We need a survey drone for people who map quarries, farms and power lines. They have no runway, so it has to take off and land upright like a multicopter, then cruise like an aeroplane. We'd build about 100 a year and sell through dealers, who will also do the repairs, so anything that breaks or wears must come off without cutting the aircraft open. I'd like it to sell for around €12,000 without a camera, which means about €6,000 to build.

Make it 2.5 m in span and aim for 11.3 kg ready to fly without payload. Take-off mass must never pass 14 kg. The usual camera is about 1 kg, but some customers carry 2.5 kg. Cameras look straight down, have lenses up to 50 mm across, mount by four M4 screws on a 60 mm square and want 12 V. I want 2.8 hours in the air at about 20 m/s, drawing 350 W in the cruise. The dealers' chargers and spares are for 45.6 V, so stay with that. It works outdoors from -20 to 45 °C, in dry weather, off mown grass and tracks. It travels in an estate car: nothing longer than 1.7 m once it's apart, and one person puts it together in ten minutes without tools.

We have a composites room, CNC router, vacuum former, laser, small mill and lathe, foam moulds, a saw and a paint booth. Outside we can get printing, injection moulding, castings, sheet metal, machining, circuit boards, carbon tube and all the usual drone electronics.

## Design

**Two kinds of flight, 14 kg**

The hover sets the lift drives. At 14 kg, four rotors carry 34 N each. A 406 mm propeller sweeps 0.13 m², so the ideal power is 34.3^1.5 / √(2 × 1.225 × 0.13) = 357 W per rotor. At 60 % overall efficiency the four take about 2,400 W, or 52 A at 45.6 V. That is seven times the cruise allowance, so hovering has to be kept to a couple of minutes.

Could the lift rotors tilt and also do the cruising? Their pitch is 137 mm. At 20 m/s such a propeller needs 20 / 0.137 = 146 turns a second, 8,760 rpm, before it pulls at all, and I run the motor to 8,600 at most. A coarser pitch would spoil the hover, and every tilting joint would carry a rotor's whole thrust. I take four fixed lift rotors and a separate pusher of 305 mm pitch, which advances 23 m/s at 4,500 rpm. The price is 1.1 kg of lift drives that do nothing in the cruise.

Each lift motor needs about 0.74 N m in the hover (357 W / 0.7, at an estimated 6,600 rpm) and gives 0.75 lasting and 1.5 peak. By these estimates it can hover for minutes, with nothing spare for long hovering at full mass; a thrust stand has to show it, at 45 °C too. At 8,600 rpm thrust rises by (8,600 / 6,600)², to 1.7 times the weight. In the cruise the pusher needs at most 350 W / 471 rad/s = 0.74 N m and has 1 lasting.

The wing has about 0.56 m² including the part through the fuselage. At 14 kg and 20 m/s its lift coefficient is 137 / (245 × 0.56) = 1.0. A Clark Y should reach about 1.35, so it stalls near 17 m/s. That margin is thin, but more area at this span means more chord and more drag. The flat underside of the section also makes the boom seats and servo covers easy to fit.

The rotors sit on two booms, 410 mm either side of the centre and 804 mm apart fore and aft. The front discs end about 90 mm ahead of the wing, the rear ones about 50 mm behind it. A V-tail needs two panels and two servos where a conventional tail needs three panels.

The control surfaces are light work. An aileron is 492 × 44 mm. With a hinge coefficient of 0.3 at 30 m/s it asks for 0.16 N m, against 0.35 lasting at the surface.

**Batteries set the balance**

Two packs of 22.8 V and 25 Ah in series give 45.6 V and 1,140 Wh. They weigh 5.1 kg, so their place trims the aircraft. They lie side by side in the nose, between padded stops that slide in slots in the tray. The camera hangs at y 425 (from the nose), close to the balance point at y 452, so adding 1 kg moves the balance by only about 2 mm. I estimate the neutral point at y 480, which leaves 28 mm, or 12 % of the mean chord.

**Cheap shells, carbon bones**

Hand-laminated shells would be lighter. But each aircraft has 17 of them: fuselage, wing, tail, booms and hatches. At 1.5 hours each, 100 aircraft need 2,550 hours of laminating a year, and the €6,000 won't bear that. I vacuum-form them from polycarbonate, which stays tough at -20 °C and needs one simple mould per shape. The shells must then pull off their moulds, so the fuselage splits down its centre plane and leans 1.5° away from it. The fuselage and boom walls are 1 mm, the wing's 0.6 above and 0.8 below.

Such shells are too soft to carry the aircraft, so bought carbon tubes do. In a 3 g pull-up each wing panel lifts 185 N, centred 515 mm outside the root: 95 N m. At the root gap, leaving out the small rear joiner, the 19.9 × 16 mm main one has a section modulus of 450 mm³, so it sees 211 MPa. Just outside the boom, the 16 mm spar and the doubler inside it take 46 N m on 268 mm³, or 172 MPa. Both need a proof load on real tubes.

Steering in pitch loads a boom with about 20 N up at one end and 20 N down at the other: 16 N m. A 40 × 15 × 1 mm rectangular tube takes that to the root at 16,000 / (2 × 546 × 1) = 15 MPa in shear. There the two joiners, 86 mm apart, pass it on as a couple of 186 N.

Polycarbonate grows with heat and carbon hardly does. Over the 550 mm of tail rod behind the rear bulkhead, 40 K makes 1.4 mm of difference. So along the long tubes shell and carbon are bonded together at one station and slide elsewhere: the tail rods at the rear bulkhead, a boom's shells at its core, a wing's skins at the boom rib.

The remaining processes follow the shapes. Flat frames and trays are laser-cut plywood, most of them tabbed together. Wing ribs, tips, legs and tail roots are PA12, sintered from powder, because 100 sets a year don't repay injection moulds. Large hollows get openings for the powder. Rigid foam, moulded or sawn, backs the wing and tail skins. Control surfaces are sawn cedar.

The motor mounts are milled aluminium, since they also cool the controllers. At full thrust, 58 N at 145 mm, the two ribs entering the boom tube see about 50 MPa.

**Apart and together by hand**

Each wing slides on the two joiners, and its connector mates as it closes; the fuselage half of that connector floats 0.8 mm each way. One thumb screw holds a wing, two a boom and one a tail panel: eight in all. Each boom has two pilots that find the wing rib before its plug does.

Main leads are 8 AWG, with a 175 A fuse between the packs. A boom draws 82 A at most through 100 A contacts. Either pack's plug disconnects the power.

It stands on two legs and a ventral fin. The legs carry about 95 % of the weight. If one leg lands with all 137 N and a friction of 0.7, it takes close to 100 N sideways. The stress this puts in the leg, its tenon and its screws still has to be worked out.

Assembly starts with the plywood frame, its tubes and sockets. The two fuselage halves close over it, then come fin, tail roots and electronics. Wings, tail panels and booms are built separately. In service, the pusher comes out aft with its firewall after four screws, each servo comes out with its cover, and lift controllers lie behind screwed covers. A leg changes with two screws. So does the fin, whose pad they draw up under the tail frame; a glued one would have to be cut off. A level landing puts about 7 N on it. Three times that, with the same friction, pushes its foot 14 N sideways, and the far screw then pulls with 14 × 200 / 33 = 85 N. Its aerial's lead unplugs at the radio and comes out with it, drawing in a cord for the next one. The pitot tube slides out forward after one set screw, once its hoses are pulled off under the front hatch. The arming button lifts out after two screws, and its lead unplugs at the autopilot.

**Against the request**

- Span 2.5 m, 45.6 V, and the camera's screws, 12 V and lens (56 mm opening): met. Charging isn't settled: each pack is 22.8 V, and the buyer has yet to say whether the dealers' 45.6 V chargers take one alone or need a series lead.
- 11.3 kg without payload: missed. It comes to 13.0 kg; formed shells cost mass that laminate would save. It must lose 1.7 kg through lighter shells and packs with more energy per kilo, within the €6,000; a list of weight, balance and cost has to show whether they suffice. At 11.3 + 2.5 = 13.8 kg the large packs could carry every camera.
- 14 kg at take-off: met only as a loading rule, with no margin. The large packs leave 1 kg for the camera, so each aircraft has to be weighed as loaded.
- 2.5 kg payload: possible only with smaller packs, 3.6 kg together, set forward, and not yet shown: 13.0 - 5.1 + 3.6 + 2.5 = 14.0 kg has no margin. The balance then moves to y 462, which leaves less stability: 18 mm, to a neutral point that must first be worked out properly. These packs fly only with the heavy payload or equal ballast.
- 2.8 hours at 350 W: to be tested. It uses 980 Wh and two minutes of hovering 80, which leaves 7 %. The 350 W itself is only the target: the drag, with booms, legs and stopped rotors, has to be worked out. With the smaller packs, about 805 Wh, it is missed: roughly 1.9 hours, until the weight saving lets the large packs fly with 2.5 kg.
- 20 m/s: to be tested, with only about 16 % over the stall at full mass. The autopilot holds the bank to 25°, where the stall rises by √(1 / cos 25°) = 1.05 to about 18 m/s, and starts the lift rotors below 18.5 m/s. Flight tests have to confirm or move both limits, and each rescue costs battery.
- -20 to 45 °C: to be tested. The shells can slide on the long carbon tubes, but their bonds to the wooden frames and the batteries' capacity in the cold are unproven. The cooling of motors, controllers and power board at 45 °C needs its own sum.
- Longest piece under 1.7 m: met. The fuselage is 1.50 m from pitot tip to propeller shaft.
- No tools: met if the propellers travel on their motors, with the lift ones turned along the booms; fitting them takes a key and a spanner. Ten minutes: to be tested.
- Repairs without cutting: met. Motors, servos, controllers and legs come off, and wings, tail panels and booms swap whole. Screws from outside hold the ventral fin, pitot tube and arming button. The aerial seats, fuse holder, current sensor and the payload and tail sockets are bedded in soft silicone, which peels off.
- Mown grass and tracks: not yet met. The pusher's tip passes only 24 mm above level ground, so the autopilot keeps it stopped for take-off and landing. But its motor has no encoder or brake, so a blade can stop pointing down and strike a stone. It needs a device that parks it level, or longer legs and fin.
- €6,000: not costed. Formed shells, stock tubes and tool-free printed pieces serve it.

Other weak spots: the hatches have no gaskets, so there is no rain rating. The power branches have no fuses of their own. Each needs fuses that bear its peak current yet blow before any of its wires overheats. Boom vibration and wing flutter still need ground and flight tests. A landing on the fin alone could overload its two screws, and needs a load test.

The model below still lacks the weight saving, the branch fuses and the parking device or longer legs and fin for the pusher. I won't release it until all three are in, the carbon tubes, booms, legs, wings and fin screws have passed their tests, and flight tests have settled the limits on bank and speed that guard against a stall.

design.py (build123d, millimetres) builds the pieces and their assembly, and ends with product, the parts list, where each made piece names the folder of its shop programs. Its other words: bodies: what moves as one, the first standing still; joins: how the copies of a body hold; joints: a tree, each at 0 in the pose drawn; stops: copies that meet at the end of a range; loops: pins that close a linkage; cables: drawn only; order: each copy with the way it comes from, and how far; show: about six seconds of the product at work; yearly: how many are made in a year; spec: the ratings, loads, sizes and flows of such a product; drives: what moves each axis; tools: tool points with their payload; balances: it walks, flies, swims or balances. Part 1 of 5:

FILE: design.py
"""Electric lift-plus-cruise VTOL drone: 2.5 m span, V-tail, four lift rotors and a pusher."""

import math
from bisect import bisect
from dataclasses import dataclass
from functools import cache
from itertools import accumulate

from build123d import *

# x runs along the left wing, y from the nose to the tail, z up from the floor. Fixed airframe pieces keep this datum.
# Carbon tubes carry the bending and the booms' twist. Shell and carbon are bonded to each other at one station and slide elsewhere, so that the shells can grow and shrink with the weather

GLUE, SEAM = 0.1, 0.15  # bond lines: on a face, and between the rims of two half shells
PLY = 3  # ribs, bulkheads and trays
TURNED_EDGE, LEAD_IN, PILOT_D = 0.5, 0.5, 1.7  # chamfers on turned pieces and at printed bores; hole for a 2.2 tapping screw
TAB = 20  # length of the tabs that lock the plates together

# Fuselage: y, half width, top, widest line, bottom, fullness above and below
HULL_ROWS = [(0, 6, 156, 150, 144, 2, 2), (2, 16, 163, 150, 138, 2, 2), (8, 31, 174, 151, 130, 2.3, 2.3), (18, 45, 184, 153, 124, 2.6, 2.5),
             (36, 60, 196, 156, 118, 2.8, 2.7), (68, 76, 213, 161, 112, 3, 2.8), (130, 90, 239, 170, 103, 3, 2.9), (210, 95, 262, 180, 98, 3, 2.9),
             (300, 93, 279, 190, 95, 3, 2.9), (345, 91, 284, 194, 95, 3, 2.9), (368, 90, 286, 197, 97, 3, 2.9), (390, 88, 287, 199, 108, 3, 2.9),
             (412, 87, 288, 201, 127, 3, 2.9), (436, 86, 289, 203, 135, 3, 2.9), (470, 84, 289, 205, 137, 3, 2.9), (530, 82, 288, 208, 137, 3, 2.9),
             (620, 78, 283, 212, 138, 3, 2.9), (720, 72, 277, 215, 141, 3, 2.9), (850, 61, 272, 220, 153, 2.9, 2.8), (980, 47, 269, 226, 173, 2.8, 2.7),
             (1100, 37, 268, 231, 191, 2.6, 2.5), (1210, 31, 268, 237, 204, 2.3, 2.3), (1300, 28, 268, 240, 212, 2.1, 2.1), (1335, 28, 268, 240, 212, 2.1, 2.1)]
HULL_WALL = 1.0
HULL_DRAFT = 1.5  # both halves lean away from the seam
NOSE_Z, TAIL_Y, PUSHER_Z = HULL_ROWS[0][3], HULL_ROWS[-1][0], HULL_ROWS[-1][3]
HATCH_GAP, LAND, OPENING_R, LATCH_GAP = 0.2, 6, 9.5, 0.4  # a hatch laps the skin round its opening
VENTS_Y, VENT_Z, VENT_LENGTH, VENT_WIDTH = (625, 665, 705), 160, 30, 7  # cooling air inlets
DRAINS_Y, DRAIN_D, CRADLE_DRAIN_D = (320, 612), 4, 5  # at the low points of the two bays, and through the cradles
SEAM_STRIP, STRIP_BOND = (20, 0.8), 0.2  # bonded under the seam, half to each side
PITOT_D, PITOT_OUT, SLEEVE_D, SLEEVE_LENGTH, SLEEVE_COLLAR = 6, 100, 9, 46, (14, 7)
PITOT_SCREW, PITOT_FLAT = 4, 2.5  # length of the set screw in the collar, and how far from the tube's axis its tip bears
PITOT_PROBE, PITOT_COLLAR = (4, 38), (7.5, 6)  # diameter and length
HOSE_D, HOSE_BORE, BARB_D, BARB, BARB_PITCH = 3, 2, 2.4, 8, 3.2  # pitot and static lines
AERIALS_Y, AERIAL_D, AERIAL_HEIGHT, AERIAL_SPIGOT, AERIAL_NECK = (582, 971), 40, 38, 10, 8
AERIAL_FOOT, AERIAL_CAP = 14, (37, 35.5)  # height of the band; diameters above it and at the top
SMA_D, SMA_THREAD = 6.35, 6  # SMA, 1/4-36
BUTTON_Y, BUTTON_D, BUTTON_DEPTH = 469, 8, 12
BUTTON_FLANGE, BUTTON_SCREWS, BUTTON_SEAT = (30, 12, 1.5), 20, (16, 32, 280, 286.5)  # the seat's width, length, underside and the top of its inserts
LATCH_SIZE, LATCH_TRAVEL, BOLT_D, BOLT_DEPTH, LEVER_D = (8, 26, 5), 4, 2.5, 2.35, 2
LEVER_SLOT, LEVER_KNOB = (4, 14), (3, 10)
HATCH_TONGUE, TONGUE_RAMP = (16, 14), 12
BELLY_Y, BELLY_Z, BELLY_SCREWS, BELLY_LUG = (378, 526), 152, (76, 13), (92, 3)  # the cover; its screws' pitch and distance from its front edge; width and height of their lug

# Frame inside the fuselage
NOSE_FORMER_Y, CRADLES_Y, FRONT_BULKHEAD_Y, REAR_BULKHEAD_Y, TAIL_BULKHEAD_Y, FIREWALL_Y = 41.5, (154, 256), 367.5, 601.5, 899.5, 1315
FIREWALL, FIREWALL_D, FIREWALL_THREAD, FIREWALL_HEAD_HOLE = 6, 51, 5.5, 6.5
RING_D, RING_Y, RING_SHOULDER = 53.8, (1306, 1322), 49  # the firewall's seat in the tail cone
FIREWALL_VENT_R, FIREWALL_VENT_D, PHASE_VENTS = 18, 10, (180, 270, 0)  # the pusher's leads pass through three of the four vents
TAIL_ROD_D, TAIL_ROD = 14, ((80, 362, 190), (22, 1155, 220))  # the left one, from the front bulkhead to the tail frame
HATCH_RAIL = (14, 9, 1.5)  # height, flange and wall
CRADLE, CRADLE_SHOULDER, BAY_HALF, BAY_RAIL_Y = 6, 54, 69, (110, 325)  # thickness of the two frames round the packs, and where they rise beside the tray; half the room between their arms
LEAD_HOLE_D, BULKHEAD_LEAD_AT, CRADLE_LEAD_AT = 8, (43, 268), (80, 174)  # the airspeed sensor's lead runs along the wall
TRAY_FRONT, TRAY_Z, TRAY_HALF, TRAY_TAB_X = 60, 121.5, 66, 36
SIDE_PLATE_X, SIDE_PLATE_Z, SIDE_TABS_Z = 53.5, (162, 266), (180, 244)
PAYLOAD_Y, PAYLOAD_Z, PAYLOAD_PLATE_Y, PAYLOAD_HOLES, LENS_D = 425, 221.5, (378, 572), 60, 56  # the payload hangs just ahead of the balance point
TEE_NUT, PAYLOAD_SOCKET, PAYLOAD_SOCKET_AT = (5.5, 2.8, 13, 1), (14, 6, 8), (24, 488)  # barrel, its length, flange, its thickness
DECK_Z, DECK_HALF, DECK_TAIL_HALF, DECK_TAB_X = 179.5, 50, 38, 22
BATTERY, BATTERY_Y, STRAPS_Y, STRAP = (64, 207, 90), 212, (138, 240), (20, 1.2)  # the packs' place sets the balance
BATTERY_STOP, STOP_WALL, STOP_PAD, NUT_BAR = (80, 18, 16), 3, (76, 10, 3), (56, 10, 4)
STOP_SCREWS, STOP_SCREW_BACK, STOP_SCREW_LENGTH, STOP_RANGES = 44, 11, 10, ((84, 116), (262, 324))  # each pad can be set between these y
PACK_PLUG, PACK_NOSE, PACK_PLUG_AT, PACK_FLANGE, PACK_SCREWS = (36, 30, 16), (32, 10, 12), (27, 345, 235), (14, 2.5, 36), 26  # one for each pack, behind the opening
FUSE, FUSE_Z, FUSE_BACK, FUSE_PITCH = (60, 16, 20), 270, 6, 36
BOARD, BOARD_Y, BOARD_HOLES, BOARD_LIFT, BOARD_CORNER = (76, 112, 1.6), 718, (68, 56), 8, 3
TERMINAL_PITCH, TERMINAL_Y, TERMINAL_HEIGHT, TERMINAL_PINS, TERMINAL_PIN_PITCH, TERMINAL_HOLE = 17.5, -46, 10, 5, 2.54, 1.475  # the board's two inlets: press-fit power terminals, M5, 25 pins, 250 A
DAMPERS, DAMPER, DAMPER_WAIST, DAMPER_POST = [(43, 700), (-43, 700), (30, 866), (-30, 866)], (8, 13), 6, 25
AUTOPILOT, RECEIVER, RADIO, CRUISE_CONTROLLER, AIRSPEED = (44, 84, 14), (36, 54, 12), (30, 54, 12), (38, 74, 18), (22, 18, 9)
MAIN_PITCH, CURRENT_SENSOR, CURRENT_SENSOR_Y, MAIN_LEAD_Z = 18, (20, 10, 24), 565, 231
AUTOPILOT_Y, RECEIVER_Y, RECEIVER_X, CRUISE_CONTROLLER_Y, AIRSPEED_Z = 740, 825, 20, 855, 180

# Wing: Clark Y at 2 degrees, so that its flat underside lies level. Sections are in per cent of the chord.
ROOT_X, ROOT_GAP, WING_EDGE, INCIDENCE, DIHEDRAL = 100, 0.15, (618, 231), 2, 0.75
SKIN, UNDER_SKIN, EDGE = 0.6, 0.8, 0.8  # wall of wing and tail, and of the wing's flat underside; half the thickness of a trailing edge
CLARK_TOP = [(70, 6.0), (61, 7.3), (51, 8.3), (41, 8.85), (31, 8.9), (20, 8.2), (12, 6.7), (6, 4.75), (2.5, 2.9), (0.7, 1.4)]
CLARK_UNDER = [(0.7, -1.15), (2.5, -2.0), (6, -2.55), (12, -2.8), (20, -2.79)]
FAIRING_ROWS = [(5, -0.3, -0.4, -0.4), (0, 0, 0, 0), (-5, 0.5, 0.7, 1), (-11, 1.6, 2.2, 4), (-18, 3.5, 4.5, 9), (-27, 7, 8, 18), (-38, 12, 13, 30), (-52, 17, 18, 40)]  # out, growth in thickness, forward, aft
WING_TIP_ROWS = [(0, 0, 0, 173, 0), (25, 0.3, 2, 170, 1), (50, 3, 11, 167, 2), (72, 9, 24, 163, 4), (90, 19, 35, 153, 6), (106, 31, 41, 132, 8), (118, 42, 44, 98, 10), (126, 50, 45, 55, 11), (130, 54, 45, 18, 12)]  # out, up, slope, chord, edge forward
TIP_SPIGOT, TIP_WALL, TIP_SOLID_FROM, PRINT_WALL = 6, 1, 90, 1.2  # a tip is solid beyond that chord
AILERON_FROM, AILERON_CHORD, AILERON_RANGE, AILERON_SERVO = 525, 44, (-28, 22), 600
HINGE_GAP, FLAP_END_GAP, NOSE_LAND, WEB = 1, 1.5, 2, 8
HINGE_D, HINGE_PIN, HINGE_BLADE, HINGE_LEGS, HINGE_DEPTH = 3, 1, 1, (8, 18), 3.8  # pinned hinge points: their legs in web and surface, and the pin's depth under the top
AILERON_HINGES, RUDDER_HINGES = (4, 146), (3, 112)  # number and pitch
CORE_AFT, CORE_PLAY, CORE_GAP = -20, 0.3, 0.5  # where the foam ends ahead of the trailing edge; room round tubes and beside ribs
CORE_DRAFT = 3  # on the grooves that run out of a core's ends
SERVO_CHANNEL, SERVO_POCKET = (6, 8), (-45, 49, -79, 7.5)  # width and top; from and to about the servo's arm, rear edge, top
CORE_WALL, CORE_HOLLOW_FROM, CORE_PIN = 3.2, 0.07, 20  # foam left round the hollow in a core's nose; the share of the chord where that begins; how far its pin stands out
CORE_POCKET, CORE_RIB, CORE_POCKETS = 50, 6, (4, 6)  # behind the spar: length, the rib between two, and how many inboard and outboard of the servo
TRAILING_CORE = (-56, 266)  # front edge and length, behind the rear sleeve
JOINERS = [(452, 248, 20), (538, 243, 10)]  # y, z and diameter; each slides in a sleeve 2 larger
SPAR_AT, SPAR_D, SPAR, SPAR_DOUBLER = (-145, 5.8), 16, (12, 900), (145, 605)  # in the chord plane's coordinates
TUBE_PLAY = 1.5  # at a tube's sliding end
TORQUE_TUBE, TORQUE_TUBE_AT, TORQUE_TUBE_X = (40, 15, 1, 2), (507.5, 243.6), (111, 399)  # width, height, wall and corner; y and z; it carries the boom's pitching to the root, and holds the leads
TORQUE_COLLAR, INNER_CORE_END = (15, 46), 516  # the boom rib's socket for it, length and width; y where the foam over it ends
STUB_RIB, STUB_BOSS, ROOT_RIB, BOOM_RIB = 8, 12, 24, 28  # widths
RIB_WALL, RIB_SOLID_Y, SLIDE = 1.5, (422, 547), 0.2  # the ribs are hollow outside that stretch; play where a shell slides
ROOT_SCREW, BOOM_SCREWS, SCREW_BOSS = (114, 432, 266), [(429, 265), (564, 250)], 9  # where the thumb screws seat
ROOT_RECESS = 56  # length of the oblong round the root's thumb screw
THUMB_HEADS = {4: (11, 10), 3: (8, 7)}  # diameter and height, by thread
WING_TONGUE, WING_TONGUE_Z = (14, 4, 21), 253  # width, thickness, reach into the wing
PLUG, BOOM_PLUG_Y, POWER_PITCH, POWER_PIN = (36, 11, 9), 506, 24, 5  # two power and five signal contacts
ROOT_PLUG, ROOT_PLUG_AT, ROOT_PITCH, ROOT_SHROUD = (34, 15, 9), (502, 242), 20, (1.2, 6, 2)  # the same at the root; the shroud's wall, and its floor and rim about the root's face
ROOT_FLANGE, ROOT_FLANGE_DEPTH, ROOT_FLANGE_SCREWS, ROOT_FLOAT, SHOULDER = (54, 2), 4.5, 44, 0.8, (4, 2.2)  # the socket floats on two shoulder screws

# Booms: distance from a motor toward the middle, half width, top, bottom, fullness
BOOM_X, BOOM_Z, BOOM_D, BOOM_WALL = 410, 210, 36, 1.0
BOOM_DRAFT = 4  # on the flanks of pads and pylon
ROTORS_Y, ROTOR_REACH = 461, 402
POD_ROWS = [(-37.5, 6, 3, -4.5, 2), (-35, 15, 5, -8, 2.2), (-28, 26, 7, -11.5, 2.6), (-15, 35, 8, -13.5, 3), (0, 38, 8, -14, 3), (16, 35.5, 8.5, -14, 3),
            (36, 28, 10, -14.5, 2.7), (60, 22, 13.5, -15.5, 2.3), (95, 19, 17, -17.5, 2.1), (140, 18, 18, -18, 2)]
PYLON_ROWS = [(280, 18, 2), (300, 18.5, 2), (316, 22, 2.2), (332, 28, 2.5), (344, 30.5, 2.8), (354, 29.5, 3), (362, 26.8, 3), (372, 24.8, 3), (388, 23.6, 3),
              (415, 23.4, 3), (580, 23.4, 3), (610, 23, 2.8), (635, 20, 2.3), (665, 18, 2)]  # y, top, fullness
BOOM_TUBE, BOOM_TUBE_WALL, BOOM_TUBE_END, BOOM_STRIP_ANGLE = 18, 1, 145, 42  # a square tube, which takes the leg's twist
MOTOR_PLATE, MOUNT_RIB, MOUNT_RIB_X, MOUNT_RIBS_FROM, MOUNT_NECK, MOUNT_R, SPIGOT = 2, 2, 14, (-12, 70), (133, 142), 5, 50  # the ribs begin below and above
BOOM_SEAT, SEAT, SADDLE, LEAD_CHANNEL, SADDLE_CHEEK = 24, (28, 22), 26, (11.3, 8.4), (6, 9, 12)  # the cheeks follow the pylon at these heights
HARDPOINT, HARDPOINT_FOOT, HARDPOINT_FLANGE, HARDPOINT_THREAD, PILOT, PILOT_PLAY = 8, 9.5, (14, 2), 14, 8, 0.3
PLUG_RISE, PLUG_FLOAT = 3, 0.4  # the boom's plug stands up into the rib, and is bonded while it is mated
LIFT_CONTROLLER, LIFT_CONTROLLER_AT, CONTROLLER_BAY = (23, 58, 10), 100, (25, 81)
CONTROLLER_POSTS, POST_D, POST_SEAT, CLINCH_HOLE = 69, 9, 12, 4.2
SHAFT_HOLE, PAD_VENT_R, PAD_VENT_D, LEG_SADDLE_Y, LEG_SADDLE = 12, 23, 16, 354, 40
PAD_RIM, PAD_PLAY, SHELL_TRAVEL = (1.3, 3.3, 3), 0.4, 1  # its back, its width and half its height; the plate's play in it, and how far the shell's end moves with the weather
LEG_LEAN, FOOT, TOE = 4, 3, 9
TENON_ROWS, TENON_R, TENON_OPENING = [(14, 30.5, 15.7), (50, 26, 9.5)], 4, (18.4, 32)  # below the boom's axis, length, thickness
LEG_SCREW, LEG_INSERT_X, LEG_SOCKET_WALL = (8, 33), 6, 3  # the screws' seats, from the middle and below the boom's axis
LEG_WEBS, LEG_WEBS_TO = (0.3, 0.56), 180  # shares of the chord; they end short of the hollow's floor, so that the powder can be blown out
LEG_FLOOR = (196, 384, 42, 9.5)  # that floor, as one of the rows below
LEG_LENGTH = BOOM_Z / math.cos(math.radians(LEG_LEAN)) - TOE / 2 * math.tan(math.radians(LEG_LEAN)) - FOOT
LEG_ROWS = [(8, 319, 91, 22), (40, 330, 81, 18), (80, 344, 70, 15), (120, 358, 60, 13), (165, 373, 49, 11), (LEG_LENGTH, 388, 40, TOE)]  # below the boom's axis, leading edge, chord, thickness

# Tail
VEE, VEE_Z, TAIL_EDGE_Y, TAIL_ROOT = 33, 226, 1287, 68
TAIL_FOIL = [(40, 3.72), (31, 4.05), (22, 4.05), (13, 3.6), (6, 2.85), (2.5, 2.05), (0.7, 1.2)]
TAIL_TIP_ROWS = [(0, 0, 0, 144, 0), (14, 0, 0, 139, 0), (28, 0, 0, 129, 0), (40, 0, 0, 113, 0), (49, 0, 0, 89, 0), (54, 0, 0, 58, 0), (56, 0, 0, 24, 0)]
RUDDER_CHORD, RUDDER_RANGE, RUDDER_SERVO = 49, (-20, 28), 28
TAIL_JOINER_Y, TAIL_JOINER_D, TAIL_JOINER, TAIL_GROOVE = -147, 10, (-43, 134), (8.4, 4)
TAIL_JOINER_LEAD, TAIL_JOINER_BORE, TAIL_CORE_BAY = 0.8, 6, (77, -122)  # the foam leaves this corner to the servo and its lead
TAIL_SCREW, TAIL_BOSS, TAIL_PIN_Y, TAIL_PLUG_Y, TAIL_PLUG = -13, 11.5, -65, -105, (11, 4, 7)
TAIL_FRAME, FIN_BOSS = 20, 32
FIN_ROWS = [(228, 1062, 216, 20), (185, 1090, 195, 19), (140, 1127, 165, 16), (95, 1167, 131, 13), (50, 1209, 98, 10), (22, 1235, 78, 8.5), (FOOT, 1256, 57, 7)]  # z, leading edge, chord, thickness
FIN_WEBS, FIN_WEBS_TO = (0.3, 0.56), 40  # shares of the chord; they end above the hollow's floor, so that the powder can be blown out
FIN_SWEEP = 30
FIN_PEG_TOP, RADIO_AERIAL = 209, (6, 55)
FIN_PAD, FIN_SCREWS, FIN_INSERT_Z = (38, 193), 28, 201  # width and underside of the pad below the tail frame; its screws' pitch; where their inserts begin

# Servo and linkage: x outboard from the arm, y aft from the output's axis, z into the panel
SERVO_X, SERVO_Y, SERVO_THICK, SERVO_EARS, EAR = (6, 36), (-24, 6), 10, [(18, -27), (18, 9)], 1.2
SERVO_PLUG, SERVO_PLUG_Y, SERVO_PLUG_IN, SERVO_PLUG_GRIP = (11, 8, 3), -19, 3, 0.04
SERVO_ARM, ARM_THICK, HORN_THICK, HORN_Z, LINK, ROD_LENGTH = 17, 2, 3, -15.5, 40, 24
BALL_D, BALL_WIDTH, EYE_D, EYE_WIDTH, EYE_LENGTH = 5, 6, 7, 2.6, 15
BAY_X, BAY_Y, COVER_RIM, COVER, COVER_GAP, COVER_BOSS = (-5, 39), (-31, 13), 8, 2, 0.7, 4.5
FRAME_WALL, FRAME_BRIDGE, FRAME_BOSS, SERVO_BOSS = 3, 10, 6, 5.4
COVER_SCREWS = [(x, y) for x in (BAY_X[0] - COVER_RIM / 2, BAY_X[1] + COVER_RIM / 2) for y in (-24, 10)]


@dataclass(frozen=True)
class Motor:
    """An outrunner, standing on z = 0."""
    d: float
    height: float  # to the propeller's seat
    ring: float  # top of the magnet ring
    base: float
    circle: float
    screw: float
    stud: tuple


LIFT_MOTOR, CRUISE_MOTOR = Motor(58, 27, 18, 4.5, 25, 3, (4, 5)), Motor(50, 55, 46, 6, 30, 4, (6, 24))
MOTOR_BEARING, MOTOR_OPENING, PROPELLER_SCREWS, CLAMP = (6, 13, 5), 61, 12, (19, 2)
BEARING_TUBE_D, MAGNET_RING, MAGNET, AIR_GAP = 16, 1.2, 1.8, 0.4
LIFT_PROPELLER = (406, 137, 21, 6, [(0.02, 16, 0), (0.1, 20, 0.5), (0.22, 35, 4), (0.35, 46, 6), (0.5, 42, 5), (0.68, 33, 3), (0.86, 22, 1), (0.96, 14, 1), (1, 7, 2)])  # diameter, pitch, hub, its height; share of the radius, chord, set back
CRUISE_PROPELLER = (432, 305, 24, 13, [(0.02, 18, 0), (0.1, 21, 0), (0.22, 31, 1), (0.36, 38, 2), (0.52, 35, 1), (0.7, 28, 0), (0.86, 19, 0), (0.96, 12, 0), (1, 6, 1)])
ROTORS = {"front left": (1, -1, -1, -28), "front right": (-1, -1, 1, 51), "rear left": (1, 1, 1, -10), "rear right": (-1, 1, -1, 86)}  # side, end, sense from above, angle at rest
PUSHER_ANGLE, DRIVE_PIN, DRIVE_PINS = 24, (3, 6), 15  # two pins carry the pusher's torque past its nut


# ---------------------------------------------------------------- shapes that several pieces are cut from

UP, DOWN = (Align.CENTER, Align.CENTER, Align.MIN), (Align.CENTER, Align.CENTER, Align.MAX)


def block(x, y, z):
    return Solid.make_box(x[1] - x[0], y[1] - y[0], z[1] - z[0], Plane((x[0], y[0], z[0])))


def bar(start, end, d):
    way = Vector(end) - Vector(start)
    return Solid.make_cylinder(d / 2, way.length, Plane(start, z_dir=way))


def about(middle, size):
    return middle - size / 2, middle + size / 2


def at(place, x=0, y=0, z=0):
    """Where a point of a place's own coordinates lies."""
    return (place * Pos(x, y, z)).position


def along(place, x=0, y=0, z=0):
    return (at(place, x, y, z) - at(place)).normalized()


def opposite(place, plane="x"):
    """The matching place on the right side, for a piece that is mirrored or symmetric across its own x, y or z."""
    flip = lambda v: Vector(-v.X, v.Y, v.Z)
    x, z = flip(along(place, x=1)), flip(along(place, z=1))
    return Plane(flip(place.position), x_dir=-x if plane == "x" else x, z_dir=-z if plane == "z" else z).location


def both(place, plane="x"):
    return [place, opposite(place, plane)]


def curve(xs, ys):
    """A smooth function through the points that never overshoots them."""
    rates = [(q - p) / (b - a) for a, b, p, q in zip(xs, xs[1:], ys, ys[1:])]
    slopes = [rates[0], *(2 * p * q / (p + q) if p * q > 0 else 0 for p, q in zip(rates, rates[1:])), rates[-1]]

    def value(x):
        k = min(max(bisect(xs, x) - 1, 0), len(xs) - 2)
        h = xs[k + 1] - xs[k]
        t = (x - xs[k]) / h
        return (1 + 2 * t) * (1 - t) ** 2 * ys[k] + t * (1 - t) ** 2 * h * slopes[k] + t * t * (3 - 2 * t) * ys[k + 1] + t * t * (t - 1) * h * slopes[k + 1]

    return value


def ring(points, marks=None):
    return Wire(Edge.make_spline(points, periodic=True, parameters=marks or list(range(len(points) + 1))))


def pod(rows, inset, step, count, draft=0.0, lean=0.0, open_end=False):
    """A body along y through rows of full ovals, or the room that lies inset under its skin. draft is for halves pulled along x, lean for those pulled along z."""
    marks = [0, *accumulate(math.hypot(b[0] - a[0], b[1] - a[1]) for a, b in zip(rows, rows[1:]))]
    columns = [curve(marks, column) for column in zip(*rows)]

    def spot(t, angle):
        y, half, top, mid, bottom, n_above, n_below = (f(t) for f in columns)
        c, s = math.sin(angle), -math.cos(angle)
        high, n = (top - mid, n_above) if s > 0 else (mid - bottom, n_below)
        r = (abs(c) ** n + abs(s) ** n) ** (-1 / n)
        return Vector(r * c * (half - math.tan(math.radians(lean)) * (n - 2) * abs(high * r * s)), y, mid + r * s * (high - math.tan(math.radians(draft)) * abs(half * r * c)))

    def inside(t, angle):
        normal = (spot(t + 0.2, angle) - spot(t - 0.2, angle)).cross(spot(t, angle + 0.01) - spot(t, angle - 0.01))
        return spot(t, angle) - normal.normalized() * inset

    stations = [a + (b - a) * k / parts for a, b in zip(marks, marks[1:]) for parts in [math.ceil((b - a) / step)] for k in range(parts)] + [marks[-1]]
    rings = [[inside(t, k * math.tau / count) for k in range(count)] for t in stations]
    rings[0] = [Vector(p.X, rows[0][0] + inset, p.Z) for p in rings[0]]
    rings[-1] = [Vector(p.X, rows[-1][0] + (3 * abs(inset) if open_end else -inset), p.Z) for p in rings[-1]]
    return Solid.make_loft([ring(r) for r in rings])


@cache
def hull(inset=0.0):
    return pod(HULL_ROWS, inset, 36, 40, HULL_DRAFT, open_end=True)


@cache
def boom(inset=0.0):
    """A boom about its own axis, with y = 0 midway between its motors."""
    end = lambda way: [(way * (ROTOR_REACH - d), half, top, 0, bottom, n, n) for d, half, top, bottom, n in POD_ROWS]
    pylon = [(y - ROTORS_Y, BOOM_D / 2, top, 0, -BOOM_D / 2, n, 2) for y, top, n in PYLON_ROWS]
    return pod(end(-1) + pylon + end(1)[::-1], inset, 20, 32, lean=BOOM_DRAFT)


def hit(body, start, way):
    """Where a ray from inside a body meets its skin."""
    start, way = Vector(start), Vector(way)
    return min((p for p, _ in body.find_intersection_points(Axis(start, way)) if (p - start).dot(way) > 0), key=lambda p: (p - start).length)


def spine(y, inset=0.0):
    return hit(hull(inset), (0, y, PUSHER_Z), (0, 0, 1))


@cache
def frame_outline(y, thickness, inset=HULL_WALL + GLUE):
    """The largest plate that stands across the fuselage at y, in (x, z)."""
    mid = curve(*zip(*((row[0], row[3]) for row in HULL_ROWS)))(y)
    half = []
    for k in range(21):
        way = Vector(math.sin(k * math.pi / 20), 0, -math.cos(k * math.pi / 20))
        reach = min((hit(hull(inset), (0.01, face, mid), way) - Vector(0, face, mid)).length for face in about(y, thickness))
        half.append(Vector(way.X * reach, mid + way.Z * reach))
    return Face(ring(half + [Vector(-p.X, p.Y) for p in half[-2:0:-1]]))


STRIP_INSET = HULL_WALL + STRIP_BOND + SEAM_STRIP[1]


def notched_outline(y, thickness=PLY):
    """The same, clear of the seam strips."""
    return frame_outline(y, thickness) - (Face.make_rect(SEAM_STRIP[0] + 2 * GLUE, 600) - frame_outline(y, thickness, STRIP_INSET + GLUE))


def rod_holes(y):
    """Where the tail rods pass a plate, in (x, z)."""
    start, end = map(Vector, TAIL_ROD)
    centre = start + (end - start) * (y - start.Y) / (end.Y - start.Y)
    return [Pos(side * centre.X, centre.Z) * Face(Wire.make_circle(TAIL_ROD_D / 2 + 2.5 * GLUE)) for side in (1, -1)]


def across(y):
    """The place of a plate that stands across the fuselage."""
    return Pos(0, y, 0) * Rot(90, 0, 0)


def inward(points, inset):
    """An anticlockwise run of points, less its two ends, moved in by inset."""
    moved = []
    for before, here, after in zip(*([Vector(p) for p in points[k:]] for k in range(3))):
        way = sum((v / v.length**2 for v in (here - before, after - here)), Vector()).normalized()
        moved.append(here + Vector(-way.Y, way.X) * inset)
    return moved


@dataclass(frozen=True, eq=False)
class Panel:
    """A straight-tapered wing or tail panel. Its own x runs outboard, y aft and z up, from the root's trailing edge."""
    place: Location
    length: float
    root_chord: float
    tip_chord: float
    edge_forward: float  # of the trailing edge, at the tip
    top: list
    under: list
    flap_from: float
    flap_chord: float
    servo_at: float
    travel: tuple
    hinges: tuple

    def chord(self, x):
        return self.root_chord + (self.tip_chord - self.root_chord) * x / self.length

    def edge(self, x):
        return -self.edge_forward * x / self.length

    def slope(self, side):
        """Of the straight run to the trailing edge, on top (1) or underneath (-1)."""
        share, height = self.top[0] if side > 0 else self.under[-1]
        return abs(height) / (100 - share)

    def flank(self, side, y, inset=0.0):
        return y, side * (EDGE - y * self.slope(side) - inset * math.hypot(1, self.slope(side)))

    def nose(self, chord, inset=0.0):
        spot = lambda share, height: ((share / 100 - 1) * chord, height / 100 * chord + math.copysign(EDGE, height) * min(share / 12, 1))
        return inward([(0, EDGE), *(spot(*p) for p in self.top), (-chord, 0), *(spot(*p) for p in self.under), (0, -EDGE)], inset)

    def foil(self, chord, inset=0.0, aft=0.0):
        """A section in the XY plane with its trailing edge at the origin, cut off square at aft."""
        points = self.nose(chord, inset)
        top, under = (Vector(self.flank(side, max(aft, end.X + 1), inset)) for side, end in ((1, points[0]), (-1, points[-1])))
        nose = Edge.make_spline(points, [(points[0] - top).normalized(), (under - points[-1]).normalized()])
        return Wire([Edge.make_line(top, points[0]), nose, Edge.make_line(points[-1], under), Edge.make_line(under, top)])

    def body(self, start, end, inset=0.0, aft=0.0):
        return Solid.make_loft([Plane((x, self.edge(x), 0), x_dir=(0, 1, 0), z_dir=(1, 0, 0)) * self.foil(self.chord(x), inset, aft) for x in (start, end)], ruled=True)

    def on_edge(self, x):
        """A place on the trailing edge, with its x along it."""
        return Pos(x, self.edge(x), 0) * Rot(0, 0, -math.degrees(math.atan2(self.edge_forward, self.length)))

    @property
    def cut(self):
        """Where the skins end ahead of the control surface."""
        return -self.flap_chord - HINGE_GAP

    @property
    def flap_length(self):
        return round(self.length - self.flap_from - 2 * FLAP_END_GAP)

    @property
    def flap(self):
        """Amid the control surface's trailing edge."""
        return self.on_edge(self.flap_from + 1) * Pos(self.flap_length / 2, 0, 0)

    @property
    def pivot(self):
        """The hinge line, amid the gap, in (y, z)."""
        y, top = self.flank(1, self.cut + HINGE_GAP / 2)
        return y, top - HINGE_DEPTH

    def hinge_places(self):
        """In the control surface's coordinates, with x along the hinge line and y toward the trailing edge."""
        (y, z), (count, pitch) = self.pivot, self.hinges
        return [Pos((k - (count - 1) / 2) * pitch, y, z) * Rot(math.degrees(math.atan2(-z, -y)), 0, 0) for k in range(count)]

    @property
    def servo(self):
        return self.on_edge(self.servo_at) * Pos(0, *self.flank(-1, self.cut + HINGE_GAP / 2)) * Rot(math.degrees(math.atan(self.slope(-1))), 0, 0) * Pos(0, -LINK, 0)

    def station(self, x):
        """The place of a flat rib."""
        return self.place * Plane((x, self.edge(x), 0), x_dir=(0, 1, 0), z_dir=(1, 0, 0)).location


WING = Panel(Pos(ROOT_X, *WING_EDGE) * Rot(0, -DIHEDRAL, 0) * Rot(-INCIDENCE, 0, 0), 1020, 286, WING_TIP_ROWS[0][3], 33, CLARK_TOP, CLARK_UNDER, AILERON_FROM, AILERON_CHORD, AILERON_SERVO, AILERON_RANGE, AILERON_HINGES)
TAIL = Panel(Pos(0, TAIL_EDGE_Y, VEE_Z) * Rot(0, -VEE, 0) * Pos(TAIL_ROOT, 0, 0), 264, 218, TAIL_TIP_ROWS[0][3], 0, TAIL_FOIL, [(f, -h) for f, h in TAIL_FOIL[::-1]], 0.5, RUDDER_CHORD, RUDDER_SERVO, RUDDER_RANGE, RUDDER_HINGES)
WING_SKIN_FROM, TAIL_SKIN_FROM = 0.8, 0.2
BOOM = Pos(BOOM_X, ROTORS_Y, BOOM_Z)
LEG = Pos(BOOM_X, 0, BOOM_Z) * Rot(0, LEG_LEAN, 0)
TAIL_FRAME_Y = TAIL_EDGE_Y + TAIL_JOINER_Y
FIN = Pos(0, TAIL_FRAME_Y, FIN_PEG_TOP) * Rot(FIN_SWEEP, 0, 0)  # its own z runs up the fin's sweep


@cache
def fairing(inset=0.0):
    """The stub that blends the left wing into the fuselage."""
    rings, chord = [], WING.root_chord
    for k, (x, grow, forward, aft) in enumerate(FAIRING_ROWS):
        before, after = FAIRING_ROWS[max(k - 1, 0)], FAIRING_ROWS[min(k + 1, len(FAIRING_ROWS) - 1)]
        swell = grow + 0.2 - inset * math.hypot(1, (after[1] - before[1]) / (after[0] - before[0]))
        blunt = 2.8 + swell - 0.7 * grow  # a rounded trailing edge
        top = [(-2 + blunt * math.cos(a), blunt * math.sin(a)) for a in (0, 0.7, 1.3)] + [(-7, blunt + 0.5), (-16, blunt + 1.6), *(WING.flank(1, y, fade * grow - swell) for y, fade in ((-32, 0.5), (-56, 0.2)))]
        under = [WING.flank(-1, y, fade * grow - swell) for y, fade in ((-190, 0), (-140, 0.2), (-90, 0.5))] + [(-45, -blunt + 0.1), (-20, -blunt), (-7, -blunt)] + [(y, -z) for y, z in top[2:0:-1]]
        stretch = lambda y: y - (forward - grow) * (y / chord) ** 2 + (aft - 0.3 * grow) * (1 + y / chord) ** 2
        rings.append([Vector(x + inset * (k == 0), stretch(p.X), p.Y) for p in map(Vector, [*top, *WING.nose(chord, -swell), *under])])
    marks = [0, *accumulate(math.sqrt((a - b).length) for a, b in zip(rings[1], rings[1][1:] + rings[1][:1]))] if not inset else fairing.marks
    fairing.marks = marks
    return WING.place * Solid.make_loft([ring(r, marks) for r in rings])


def blade(z, lead, chord, thick):
    """A symmetrical, level section at height z, with its chord along y."""
    shares = (1, 0.85, 0.7, 0.55, 0.4, 0.28, 0.18, 0.1, 0.045, 0.012, 0)
    half = lambda f: 5 * thick * (0.2969 * math.sqrt(f) - 0.126 * f - 0.3516 * f**2 + 0.2843 * f**3 - 0.1036 * f**4) + EDGE * f
    run = [(-1, f) for f in shares] + [(1, f) for f in shares[-2::-1]]
    points = [Vector(side * half(f), lead + f * chord, z) for side, f in run]
    return Wire([Edge.make_spline(points, parameters=[side * math.sqrt(f) for side, f in run]), Edge.make_line(points[-1], points[0])])


def blade_body(rows, wall=0.0):
    """A leg or fin, or the room inside it."""
    if wall:
        rows = [(z, lead + 2 * wall, 0.86 * chord, thick - 2.3 * wall) for z, lead, chord, thick in rows[:-1]]
    return Solid.make_loft([blade(*row) for row in rows])


def blade_webs(rows, shares, end):
    """They run down inside a leg or fin to the height `end`, and keep its flanks from buckling."""
    lead, chord = (curve(*zip(*((row[0], row[k]) for row in rows[::-1]))) for k in (1, 2))
    with BuildPart() as webs:
        with BuildSketch(Plane.YZ):
            for share in shares:
                top, toe = (Vector(lead(z) + share * chord(z), z) for z in (rows[0][0], end))
                Polygon(top, toe, toe + Vector(PRINT_WALL, 0), top + Vector(PRINT_WALL, 0), align=None)
        extrude(amount=BOOM_D / 2, both=True)
    return webs.part


def tip_body(panel, rows, inset=0.0, aft=0.0):
    """A tip through its rows, or the room in it as far as it is thick enough; the wall grows where the tip rounds off."""
    marks = [0, *accumulate(math.hypot(b[0] - a[0], b[1] - a[1], (b[3] - a[3]) / 2) for a, b in zip(rows, rows[1:]))]
    even = [[curve(marks, column)(marks[-1] * k / 14) for column in zip(*rows)] for k in range(15)]
    stations = [(Pos(out, -forward, up) * Rot(0, -slope, 0) * Plane.YZ.location, chord, chord / panel.tip_chord) for out, up, slope, chord, forward in even]
    body = Solid.make_loft([place * panel.foil(chord, min(inset * (3 - 2 * share), chord / 60), aft * share) for place, chord, share in stations])
    return body.split(Plane([place for place, chord, _ in stations if chord > TIP_SOLID_FROM][-1]), Keep.BOTTOM) if inset else body


@dataclass(frozen=True, eq=False)
class Hatch:
    """Its own z = 0 is the seam along its sides; y runs from the tongue to the latches."""
    place: Location
    length: float
    latches: tuple

    def outline(self, grow=0.0):
        return block(about(0, 2 * ROOT_X - 2), (-grow, self.length + grow), (-grow, 80))

    def opening(self):
        room = self.outline(-LAND)
        return room.fillet(OPENING_R, room.edges().filter_by(Axis.X))

    def seat(self, x, y, size):
        """A place under the hatch on which a flat face of that size is bonded, with z outward."""
        corners = [hit(hull(-HATCH_GAP), at(self.place, x + i * size[0] / 2, y + j * size[1] / 2, -20), along(self.place, z=1)) for i, j in ((1, 1), (-1, 1), (-1, -1), (1, -1))]
        normal, middle = (corners[0] - corners[2]).cross(corners[1] - corners[3]).normalized(), sum(corners, Vector()) / 4
        ahead = corners[0] + corners[1] - corners[2] - corners[3]
        return Plane(middle + normal * (min((c - middle).dot(normal) for c in corners) - GLUE), x_dir=ahead.cross(normal), z_dir=normal).location

    @cache
    def latch_places(self):
        return [self.seat(x, self.length - LAND - LATCH_GAP - LATCH_SIZE[1] / 2, LATCH_SIZE) for x in self.latches]

    @cache
    def tongue_place(self):
        return self.seat(0, LAND + 2 + HATCH_TONGUE[1] / 2, HATCH_TONGUE)

    def slots(self):
        """The middles of the slots for the latches' levers."""
        return [at(self.place.inverse() * place, z=HULL_WALL / 2) for place in self.latch_places()]


FRONT_HATCH = Hatch(Pos(0, 66, 199) * Rot(9.5, 0, 0), 256, (44, -44))
REAR_HATCH = Hatch(Pos(0, 672, 240) * Rot(2, 0, 0), 216, (24, -24))
BELLY_COVER = Hatch(Pos(0, BELLY_Y[1], BELLY_Z) * Rot(180, 0, 0), BELLY_Y[1] - BELLY_Y[0], ())  # its tongue is aft, and two thumb screws hold its front
HATCHES = (FRONT_HATCH, REAR_HATCH, BELLY_COVER)


@cache
def fuselage_body(inset=0.0):
    """The fuselage with its left wing stub, or the room inside."""
    fairing()
    with BuildPart() as body:
        add(hull(inset))
        add(fairing(inset))
    return body.part


def radial_screws(r):
    """The firewall's four screws about its own axis, with z outward."""
    return [Rot(0, 0, 45 + 90 * k) * Pos(r, 0, 0) * Rot(0, 90, 0) for k in range(4)]


FIREWALL_PLACE = Pos(0, FIREWALL_Y, PUSHER_Z) * Rot(90, 0, 0)
FIREWALL_HEADS = [FIREWALL_PLACE * place for place in radial_screws(RING_D / 2)]


def seam_holes():
    """Mouth, way in and diameter of each drilled hole on the seam."""
    down = Vector(0, 0, -1)
    keel = lambda y: Vector(0, y, hit(hull(), (0.01, y, PUSHER_Z), down).Z)
    return [*((spine(y), down, AERIAL_SPIGOT + 0.5) for y in AERIALS_Y), (spine(BUTTON_Y), down, BUTTON_D + 2 * GLUE), *((spine(y), down, 3.4) for y in about(BUTTON_Y, BUTTON_SCREWS)),
            (keel(TAIL_FRAME_Y), -down, AERIAL_SPIGOT + 0.5), *((keel(y), -down, DRAIN_D) for y in DRAINS_Y)]


def fuselage_holes():
    """The same for all that is drilled in the left half."""
    inboard = along(TAIL.place, x=-1)
    tail = [(hit(hull(), at(TAIL.place, -TAIL_ROOT, y), -inboard), inboard, d) for y, d in ((TAIL_JOINER_Y, TAIL_JOINER_D + 0.5), (TAIL_PLUG_Y, 5))]
    fin = (hit(hull(), (FIN_SCREWS / 2, TAIL_FRAME_Y, PUSHER_Z), (0, 0, -1)), Vector(0, 0, 1), 3.4)
    return [*seam_holes(), *tail, fin, *((at(head), along(head, z=-1), FIREWALL_HEAD_HOLE) for head in FIREWALL_HEADS if head.position.X > 0)]


# ---------------------------------------------------------------- fuselage

def mirrored(make):
    with BuildPart() as piece:
        add(make())
        mirror(about=Plane.YZ, mode=Mode.REPLACE)
    return piece.part


@cache
def make_left_fuselage_half():
    with BuildPart() as half:
        add(fuselage_body())
        add(fuselage_body(HULL_WALL), mode=Mode.SUBTRACT)
        add(block((SEAM / 2, ROOT_X), (-10, TAIL_Y + 10), (0, 400)), mode=Mode.INTERSECT)
        add(bar((0, -1, NOSE_Z), (0, 10, NOSE_Z), SLEEVE_D + 2 * GLUE), mode=Mode.SUBTRACT)
        add([hatch.place * hatch.opening() for hatch in HATCHES], mode=Mode.SUBTRACT)
        with BuildSketch(Plane.YZ):
            with Locations([(y, VENT_Z) for y in VENTS_Y]):
                SlotOverall(VENT_LENGTH, VENT_WIDTH)
        extrude(amount=ROOT_X, mode=Mode.SUBTRACT)
        add([bar(mouth - way * 6, mouth + way * 6, d) for mouth, way, d in fuselage_holes()], mode=Mode.SUBTRACT)
    return half.part


def make_right_fuselage_half():
    return mirrored(make_left_fuselage_half)


SEAM_RUNS = {"middle spine": ((320, 668), (240, 300)), "tail spine": ((890, RING_Y[0] - GLUE), (240, 300)),
             "front keel": ((46, FRONT_BULKHEAD_Y + PLY / 2), (80, 160)), "rear keel": ((BELLY_Y[1] + 6, RING_Y[0] - GLUE), (80, 230))}  # y, and the heights between which each lies


def strip_holes(run):
    y, z = SEAM_RUNS[run]
    return [hole for hole in seam_holes() if y[0] < hole[0].Y < y[1] and z[0] < hole[0].Z < z[1]]


def seam_strip(run):
    with BuildPart() as backing:
        add(block(about(0, SEAM_STRIP[0]), *SEAM_RUNS[run]))
        add(hull(HULL_WALL + STRIP_BOND), mode=Mode.INTERSECT)
        add(hull(STRIP_INSET), mode=Mode.SUBTRACT)
        add([bar(mouth, mouth + way * 6, d) for mouth, way, d in strip_holes(run)], mode=Mode.SUBTRACT)
    return backing.part


def make_middle_spine_strip():
    return seam_strip("middle spine")


def make_tail_spine_strip():
    return seam_strip("tail spine")


def make_front_keel_strip():
    return seam_strip("front keel")


def make_rear_keel_strip():
    return seam_strip("rear keel")


def make_button_seat():  # bonded under the spine's strip; the arming button's screws run in its two inserts
    width, length, low, top = BUTTON_SEAT
    with BuildPart() as seat:
        add(block(about(0, width), about(BUTTON_Y, length), (low, 300)))
        add(hull(STRIP_INSET + GLUE), mode=Mode.INTERSECT)
        add(bar((0, BUTTON_Y, low - 1), (0, BUTTON_Y, 300), BUTTON_D + 1), mode=Mode.SUBTRACT)
        for d, end in ((4, top - 5), (3.3, low - 1)):  # for M3 heat-set inserts
            add([bar((0, y, end), (0, y, 300), d) for y in about(BUTTON_Y, BUTTON_SCREWS)], mode=Mode.SUBTRACT)
    return seat.part


RAIL_TOP = LAND - 0.5


def edge_rail(hatch, inner, y):
    """An angle along the left edge of an opening."""
    (height, flange, wall), top, skin_inside = HATCH_RAIL, RAIL_TOP, hull(HULL_WALL + GLUE)
    layer = lambda low, high: hatch.place * block((inner - 1, ROOT_X), (-100, 300), (low, high))
    with BuildPart() as rail:
        add(block((inner, ROOT_X), y, (180, 300)))
        add(layer(top - height, top), mode=Mode.INTERSECT)
        add(skin_inside, mode=Mode.INTERSECT)
        add(Pos(-flange, 0, 0) * skin_inside, mode=Mode.SUBTRACT)
        add((Pos(-wall, 0, 0) * skin_inside) & layer(top - height - 1, top - wall), mode=Mode.SUBTRACT)
    return rail.part


@cache
def make_left_hatch_rail():  # stiffens the rear opening's edge from bulkhead to bulkhead
    return edge_rail(REAR_HATCH, 20, (REAR_BULKHEAD_Y + PLY / 2 + GLUE, TAIL_BULKHEAD_Y - PLY / 2 - GLUE))


def make_right_hatch_rail():
    return mirrored(make_left_hatch_rail)


@cache
def make_left_bay_rail():  # stiffens the front opening's edge, on the cradles' arms
    return edge_rail(FRONT_HATCH, BAY_HALF, BAY_RAIL_Y)


def make_right_bay_rail():
    return mirrored(make_left_bay_rail)


def hatch_shell(hatch):
    with BuildPart() as shell:
        add(hatch.outline())
        add(hatch.place.inverse() * hull(-HATCH_GAP - HULL_WALL), mode=Mode.INTERSECT)
        add(hatch.place.inverse() * hull(-HATCH_GAP), mode=Mode.SUBTRACT)
        for slot in hatch.slots():
            with BuildSketch(), Locations((slot.X, slot.Y)):
                SlotOverall(LEVER_SLOT[1], LEVER_SLOT[0], rotation=90)
            extrude(amount=80, mode=Mode.SUBTRACT)
    return shell.part


def make_front_hatch():
    return hatch_shell(FRONT_HATCH)


def make_rear_hatch():
    return hatch_shell(REAR_HATCH)


def lens_opening():
    return Pos(0, BELLY_Y[1] - PAYLOAD_Y) * Face(Wire.make_circle(LENS_D / 2))


@cache
def belly_screws():
    """Under the belly cover, with z outward."""
    return [BELLY_COVER.seat(x, BELLY_COVER.length - BELLY_SCREWS[1], (1, 1)) for x in about(0, BELLY_SCREWS[0])]


def belly_holes():
    """Mouth, way in and diameter, in the cover's coordinates."""
    return [(at(place, z=3), along(place, z=-1), 3.4) for place in (BELLY_COVER.place.inverse() * screw for screw in belly_screws())]


def make_belly_cover():  # the camera looks down through it
    with BuildPart() as cover:
        add(hatch_shell(BELLY_COVER))
        extrude(lens_opening(), amount=80, mode=Mode.SUBTRACT)
        add([bar(mouth, mouth + way * 6, d) for mouth, way, d in belly_holes()], mode=Mode.SUBTRACT)
    return cover.part


def make_belly_lug():  # bonded across the seam ahead of the opening; the cover's screws run in its two inserts
    (width, height), edge, skin_inside = BELLY_LUG, BELLY_Y[0] + LAND, hull(HULL_WALL + GLUE)
    with BuildPart() as lug:
        add(block(about(0, width), (FRONT_BULKHEAD_Y + PLY / 2 + GLUE, BELLY_Y[0] + BELLY_SCREWS[1] + 3), (80, BELLY_Z)))
        add(block(about(0, 2 * BELLY_SCREWS[0] - width), (edge, BELLY_Y[1]), (80, BELLY_Z)), mode=Mode.SUBTRACT)
        add(skin_inside, mode=Mode.INTERSECT)
        add(Pos(0, 0, height) * skin_inside, mode=Mode.SUBTRACT)
        add([bar(at(place, z=1), at(place, z=-8), SCREW_BOSS) & hull(-HATCH_GAP) for place in belly_screws()])
        for d, depth in ((4, 5), (3.3, 8)):  # for M3 heat-set inserts
            add([bar(at(place, z=1), at(place, z=-depth), d) for place in belly_screws()], mode=Mode.SUBTRACT)
    return lug.part


def make_hatch_tongue():  # reaches under the land; its ramp draws the hatch down
    width, length = HATCH_TONGUE
    heel, reach, step = -length / 2, 6, HULL_WALL
    toe = step + reach * math.tan(math.radians(TONGUE_RAMP))
    with BuildPart() as tongue:
        with BuildSketch(Plane.YZ):
            Polygon((-heel, 0), (heel, 0), (heel, -step), (heel - reach, -toe), (heel - reach, -toe - 1.5), (heel + 4, -toe - 1.5), (-heel, -1.5), align=None)
        extrude(amount=width / 2, both=True)
    return tongue.part


def windows(*rows, r=6):
    """Rounded openings (x, y, width, height) as a sketch of their own."""
    with BuildSketch() as openings:
        for x, y, width, height in rows:
            with Locations((x, y)):
                RectangleRounded(width, height, min(r, width / 2 - 0.5, height / 2 - 0.5))
    return openings.sketch


def mortises(points, upright=False):
    with BuildSketch() as slots:
        with Locations(points):
            Rectangle(TAB + 2 * GLUE, PLY + 2 * GLUE, rotation=90 * upright)
    return slots.sketch


SIDE_MORTISES = [(s * SIDE_PLATE_X, z) for s in (1, -1) for z in SIDE_TABS_Z]


def make_nose_former():
    with BuildPart() as former:
        with BuildSketch():
            add(frame_outline(NOSE_FORMER_Y, PLY))
            with Locations((0, NOSE_Z)):
                Circle(SLEEVE_D / 2 + GLUE, mode=Mode.SUBTRACT)
            add(windows((33, 158, 30, 40), (-33, 158, 30, 40), r=12), mode=Mode.SUBTRACT)
        extrude(amount=PLY / 2, both=True)
    return former.part


def cradle(y):
    """A frame round the packs, from rail to rail. It carries the tray, and keeps the opening's edges apart."""
    (height, _, wall), seat, outline = HATCH_RAIL, TRAY_Z - PLY / 2 - GLUE, frame_outline(y, CRADLE)
    under_rail = lambda depth: at(FRONT_HATCH.place, z=RAIL_TOP - depth - GLUE).Z + (y - CRADLE / 2 - at(FRONT_HATCH.place, z=RAIL_TOP - depth).Y) * math.tan(math.radians(FRONT_HATCH.place.orientation.X))
    narrowed = (Pos(wall + GLUE, 0) * outline) & (Pos(-wall - GLUE, 0) * outline)
    arm = [(CRADLE_SHOULDER, seat), (CRADLE_SHOULDER, TRAY_Z + 1), (TRAY_HALF, TRAY_Z + 1), (BAY_HALF, TRAY_Z + 6), (BAY_HALF, under_rail(wall)), (ROOT_X, under_rail(wall)), (ROOT_X, 300)]
    with BuildPart() as plate:
        with BuildSketch():
            add(notched_outline(y, CRADLE))
            Polygon(*arm, *((-x, z) for x, z in arm[::-1]), align=None, mode=Mode.SUBTRACT)
            add(Pos(0, under_rail(height) + ROOT_X) * Face.make_rect(2 * ROOT_X, 2 * ROOT_X) - narrowed, mode=Mode.SUBTRACT)
            with Locations((0, CRADLE_LEAD_AT[1])), GridLocations(2 * CRADLE_LEAD_AT[0], 0, 2, 1):
                Circle(LEAD_HOLE_D / 2, mode=Mode.SUBTRACT)
            with Locations((0, seat - 8)):
                Circle(CRADLE_DRAIN_D / 2, mode=Mode.SUBTRACT)
        extrude(amount=CRADLE / 2, both=True)
    return plate.part


def make_front_cradle():
    return cradle(CRADLES_Y[0])


def make_rear_cradle():
    return cradle(CRADLES_Y[1])

def make_front_bulkhead():
    with BuildPart() as bulkhead:
        with BuildSketch():
            add(notched_outline(FRONT_BULKHEAD_Y))
            add(rod_holes(FRONT_BULKHEAD_Y), mode=Mode.SUBTRACT)
            add(mortises(SIDE_MORTISES, upright=True), mode=Mode.SUBTRACT)
            add(mortises([(TRAY_TAB_X, TRAY_Z), (-TRAY_TAB_X, TRAY_Z)]), mode=Mode.SUBTRACT)
            add(windows((0, 172, 84, 68), r=14), mode=Mode.SUBTRACT)
            add(windows((0, FUSE_Z, FUSE[0] + 2 * GLUE, FUSE[1] + 2 * GLUE), r=3), mode=Mode.SUBTRACT)
            with Locations((0, PACK_PLUG_AT[2])), GridLocations(2 * PACK_PLUG_AT[0], 0, 2, 1):
                Rectangle(PACK_PLUG[0] + 2 * SLIDE, PACK_PLUG[2] + 2 * SLIDE, mode=Mode.SUBTRACT)
                with GridLocations(0, PACK_SCREWS, 1, 2):
                    Circle(3.4 / 2, mode=Mode.SUBTRACT)
            with Locations((0, BULKHEAD_LEAD_AT[1])), GridLocations(2 * BULKHEAD_LEAD_AT[0], 0, 2, 1):
                Circle(LEAD_HOLE_D / 2, mode=Mode.SUBTRACT)
        extrude(amount=PLY / 2, both=True)
    return bulkhead.part


def make_rear_bulkhead():
    with BuildPart() as bulkhead:
        with BuildSketch():
            add(notched_outline(REAR_BULKHEAD_Y))
            add(rod_holes(REAR_BULKHEAD_Y), mode=Mode.SUBTRACT)
            add(mortises(SIDE_MORTISES, upright=True), mode=Mode.SUBTRACT)
            add(mortises([(DECK_TAB_X, DECK_Z), (-DECK_TAB_X, DECK_Z)]), mode=Mode.SUBTRACT)
            add(windows((0, 230, 88, 80), (0, 160, 70, 20), r=14), mode=Mode.SUBTRACT)
        extrude(amount=PLY / 2, both=True)
    return bulkhead.part


def make_tail_bulkhead():
    with BuildPart() as bulkhead:
        with BuildSketch():
            add(notched_outline(TAIL_BULKHEAD_Y))
            add(rod_holes(TAIL_BULKHEAD_Y), mode=Mode.SUBTRACT)
            add(mortises([(DECK_TAB_X, DECK_Z), (-DECK_TAB_X, DECK_Z)]), mode=Mode.SUBTRACT)
            add(windows((0, 222, 58, 68), r=16), mode=Mode.SUBTRACT)
        extrude(amount=PLY / 2, both=True)
    return bulkhead.part


PAYLOAD_TABS_Y = (*about(PAYLOAD_Y, PAYLOAD_HOLES), PAYLOAD_PLATE_Y[1] - TAB)


def make_side_plate():  # carries the batteries' weight to the wing joiners
    front, rear = FRONT_BULKHEAD_Y + PLY / 2, REAR_BULKHEAD_Y - PLY / 2
    middle = (front + rear) / 2
    with BuildPart() as plate:
        with BuildSketch():
            with Locations((middle, sum(SIDE_PLATE_Z) / 2)):
                Rectangle(rear - front, SIDE_PLATE_Z[1] - SIDE_PLATE_Z[0])
            with Locations([(middle, z) for z in SIDE_TABS_Z]):
                Rectangle(rear - front + 2 * PLY, TAB)
            for y, z, d in JOINERS:
                with Locations((y, z)):
                    Circle(d / 2 + 1 + GLUE, mode=Mode.SUBTRACT)
            add(mortises([(y, PAYLOAD_Z) for y in PAYLOAD_TABS_Y]), mode=Mode.SUBTRACT)
            add(windows(*((middle + k * 72, 191, 60, 38) for k in (-1, 0, 1)), (404, 243, 46, 26), (ROOT_PLUG_AT[0] - 3, 244, 52, 26), r=9), mode=Mode.SUBTRACT)
        extrude(amount=PLY / 2, both=True)
    return plate.part


def make_payload_plate():
    with BuildPart() as plate:
        with BuildSketch():
            with Locations((0, sum(PAYLOAD_PLATE_Y) / 2 - PAYLOAD_Y)):
                Rectangle(2 * SIDE_PLATE_X - PLY, PAYLOAD_PLATE_Y[1] - PAYLOAD_PLATE_Y[0])
            with Locations([(0, y - PAYLOAD_Y) for y in PAYLOAD_TABS_Y]):
                Rectangle(2 * SIDE_PLATE_X + PLY, TAB)
            with GridLocations(PAYLOAD_HOLES, PAYLOAD_HOLES, 2, 2):
                Circle(TEE_NUT[0] / 2, mode=Mode.SUBTRACT)
            with Locations((PAYLOAD_SOCKET_AT[0], PAYLOAD_SOCKET_AT[1] - PAYLOAD_Y)):
                Rectangle(PAYLOAD_SOCKET[1] + 2 * GLUE, PAYLOAD_SOCKET[0] + 2 * GLUE, mode=Mode.SUBTRACT)
            Circle(20, mode=Mode.SUBTRACT)
            add(windows((-12, 62, 50, 30), (0, 106, 76, 38)), mode=Mode.SUBTRACT)
        extrude(amount=PLY / 2, both=True)
    return plate.part


STOP_REACH = STOP_PAD[2] + GLUE + STOP_SCREW_BACK  # from a pad's face to its screws
BATTERY_STOPS = [Pos(0, BATTERY_Y, TRAY_Z + PLY / 2) * Rot(0, 0, turn) * Pos(0, BATTERY[1] / 2 + STOP_PAD[2] + GLUE, 0) for turn in (180, 0)]
STOP_SCREW_PLACES = [(x, STOP_SCREW_BACK) for x in about(0, STOP_SCREWS)]


def make_battery_stop():  # one at each end of the packs; it is slid against them in the tray's slots and clamped
    width, depth, height = BATTERY_STOP
    with BuildPart() as stop:
        with BuildSketch(Plane.YZ):
            Polygon((0, 0), (depth, 0), (depth, STOP_WALL), (STOP_WALL, STOP_WALL), (STOP_WALL, height), (1.5, height), (0, height - 4), align=None)
        extrude(amount=width / 2, both=True)
        for x in (-width / 2, -STOP_WALL / 2, width / 2 - STOP_WALL):
            with BuildSketch(Plane.YZ.offset(x)):
                Polygon((STOP_WALL, STOP_WALL), (depth, STOP_WALL), (STOP_WALL, height), align=None)
            extrude(amount=STOP_WALL)
        with Locations(STOP_SCREW_PLACES):
            Cylinder(3.4 / 2, STOP_WALL, align=UP, mode=Mode.SUBTRACT)
    return stop.part


def make_stop_pad():
    with BuildPart() as pad:
        with BuildSketch():
            RectangleRounded(*STOP_PAD[:2], 2)
        extrude(amount=STOP_PAD[2])
    return pad.part


def make_nut_bar():  # under the tray; a stop's two thumb screws run in it
    with BuildPart() as nut:
        with BuildSketch():
            RectangleRounded(*NUT_BAR[:2], 2)
            with GridLocations(STOP_SCREWS, 0, 2, 1):
                Circle(3 / 2, mode=Mode.SUBTRACT)  # M3
        extrude(amount=NUT_BAR[2])
    return nut.part


def make_battery_tray():
    rear = FRONT_BULKHEAD_Y - PLY / 2
    side = [(38, TRAY_FRONT), (54, 84), (62, 110), (TRAY_HALF, STRAPS_Y[0] - STRAP[0] / 2 - 4), (TRAY_HALF, STOP_RANGES[1][1]), (TRAY_TAB_X + TAB, rear)]
    with BuildPart() as tray:
        with BuildSketch():
            Polygon(*side, *((-x, y) for x, y in side[::-1]), align=None)
            with Locations((0, rear)), GridLocations(2 * TRAY_TAB_X, 0, 2, 1):
                Rectangle(TAB, 2 * PLY)
            with Locations([(s * TRAY_HALF, y) for s in (1, -1) for y in CRADLES_Y]):
                Rectangle(2 * (TRAY_HALF - CRADLE_SHOULDER + GLUE), CRADLE + 2 * GLUE, mode=Mode.SUBTRACT)
            with Locations([(s * TRAY_HALF, y + 1) for s in (1, -1) for y in STRAPS_Y]):
                Rectangle(2 * (TRAY_HALF - BATTERY[0]), STRAP[0] + 2 * PLY, mode=Mode.SUBTRACT)
            for (first, last), way in zip(STOP_RANGES, (-1, 1)):
                with Locations((0, (first + last) / 2 + way * STOP_REACH)), GridLocations(STOP_SCREWS, 0, 2, 1):
                    SlotCenterToCenter(last - first, 3.4, rotation=90, mode=Mode.SUBTRACT)
            for y, length, count in ((130, 34, 5), (205, 82, 5)):
                with Locations((0, y)), GridLocations(22, 0, count, 1):
                    SlotOverall(length, 12, rotation=90, mode=Mode.SUBTRACT)
            add(windows((0, 88, 20, 36), *((x, 304, 18, 66) for x in (-43, 0, 43))), mode=Mode.SUBTRACT)
        extrude(amount=PLY / 2, both=True)
    return tray.part


BOARD_SCREWS = [(i * BOARD_HOLES[0] / 2, BOARD_Y + j * BOARD_HOLES[1] / 2) for i in (1, -1) for j in (1, -1)]
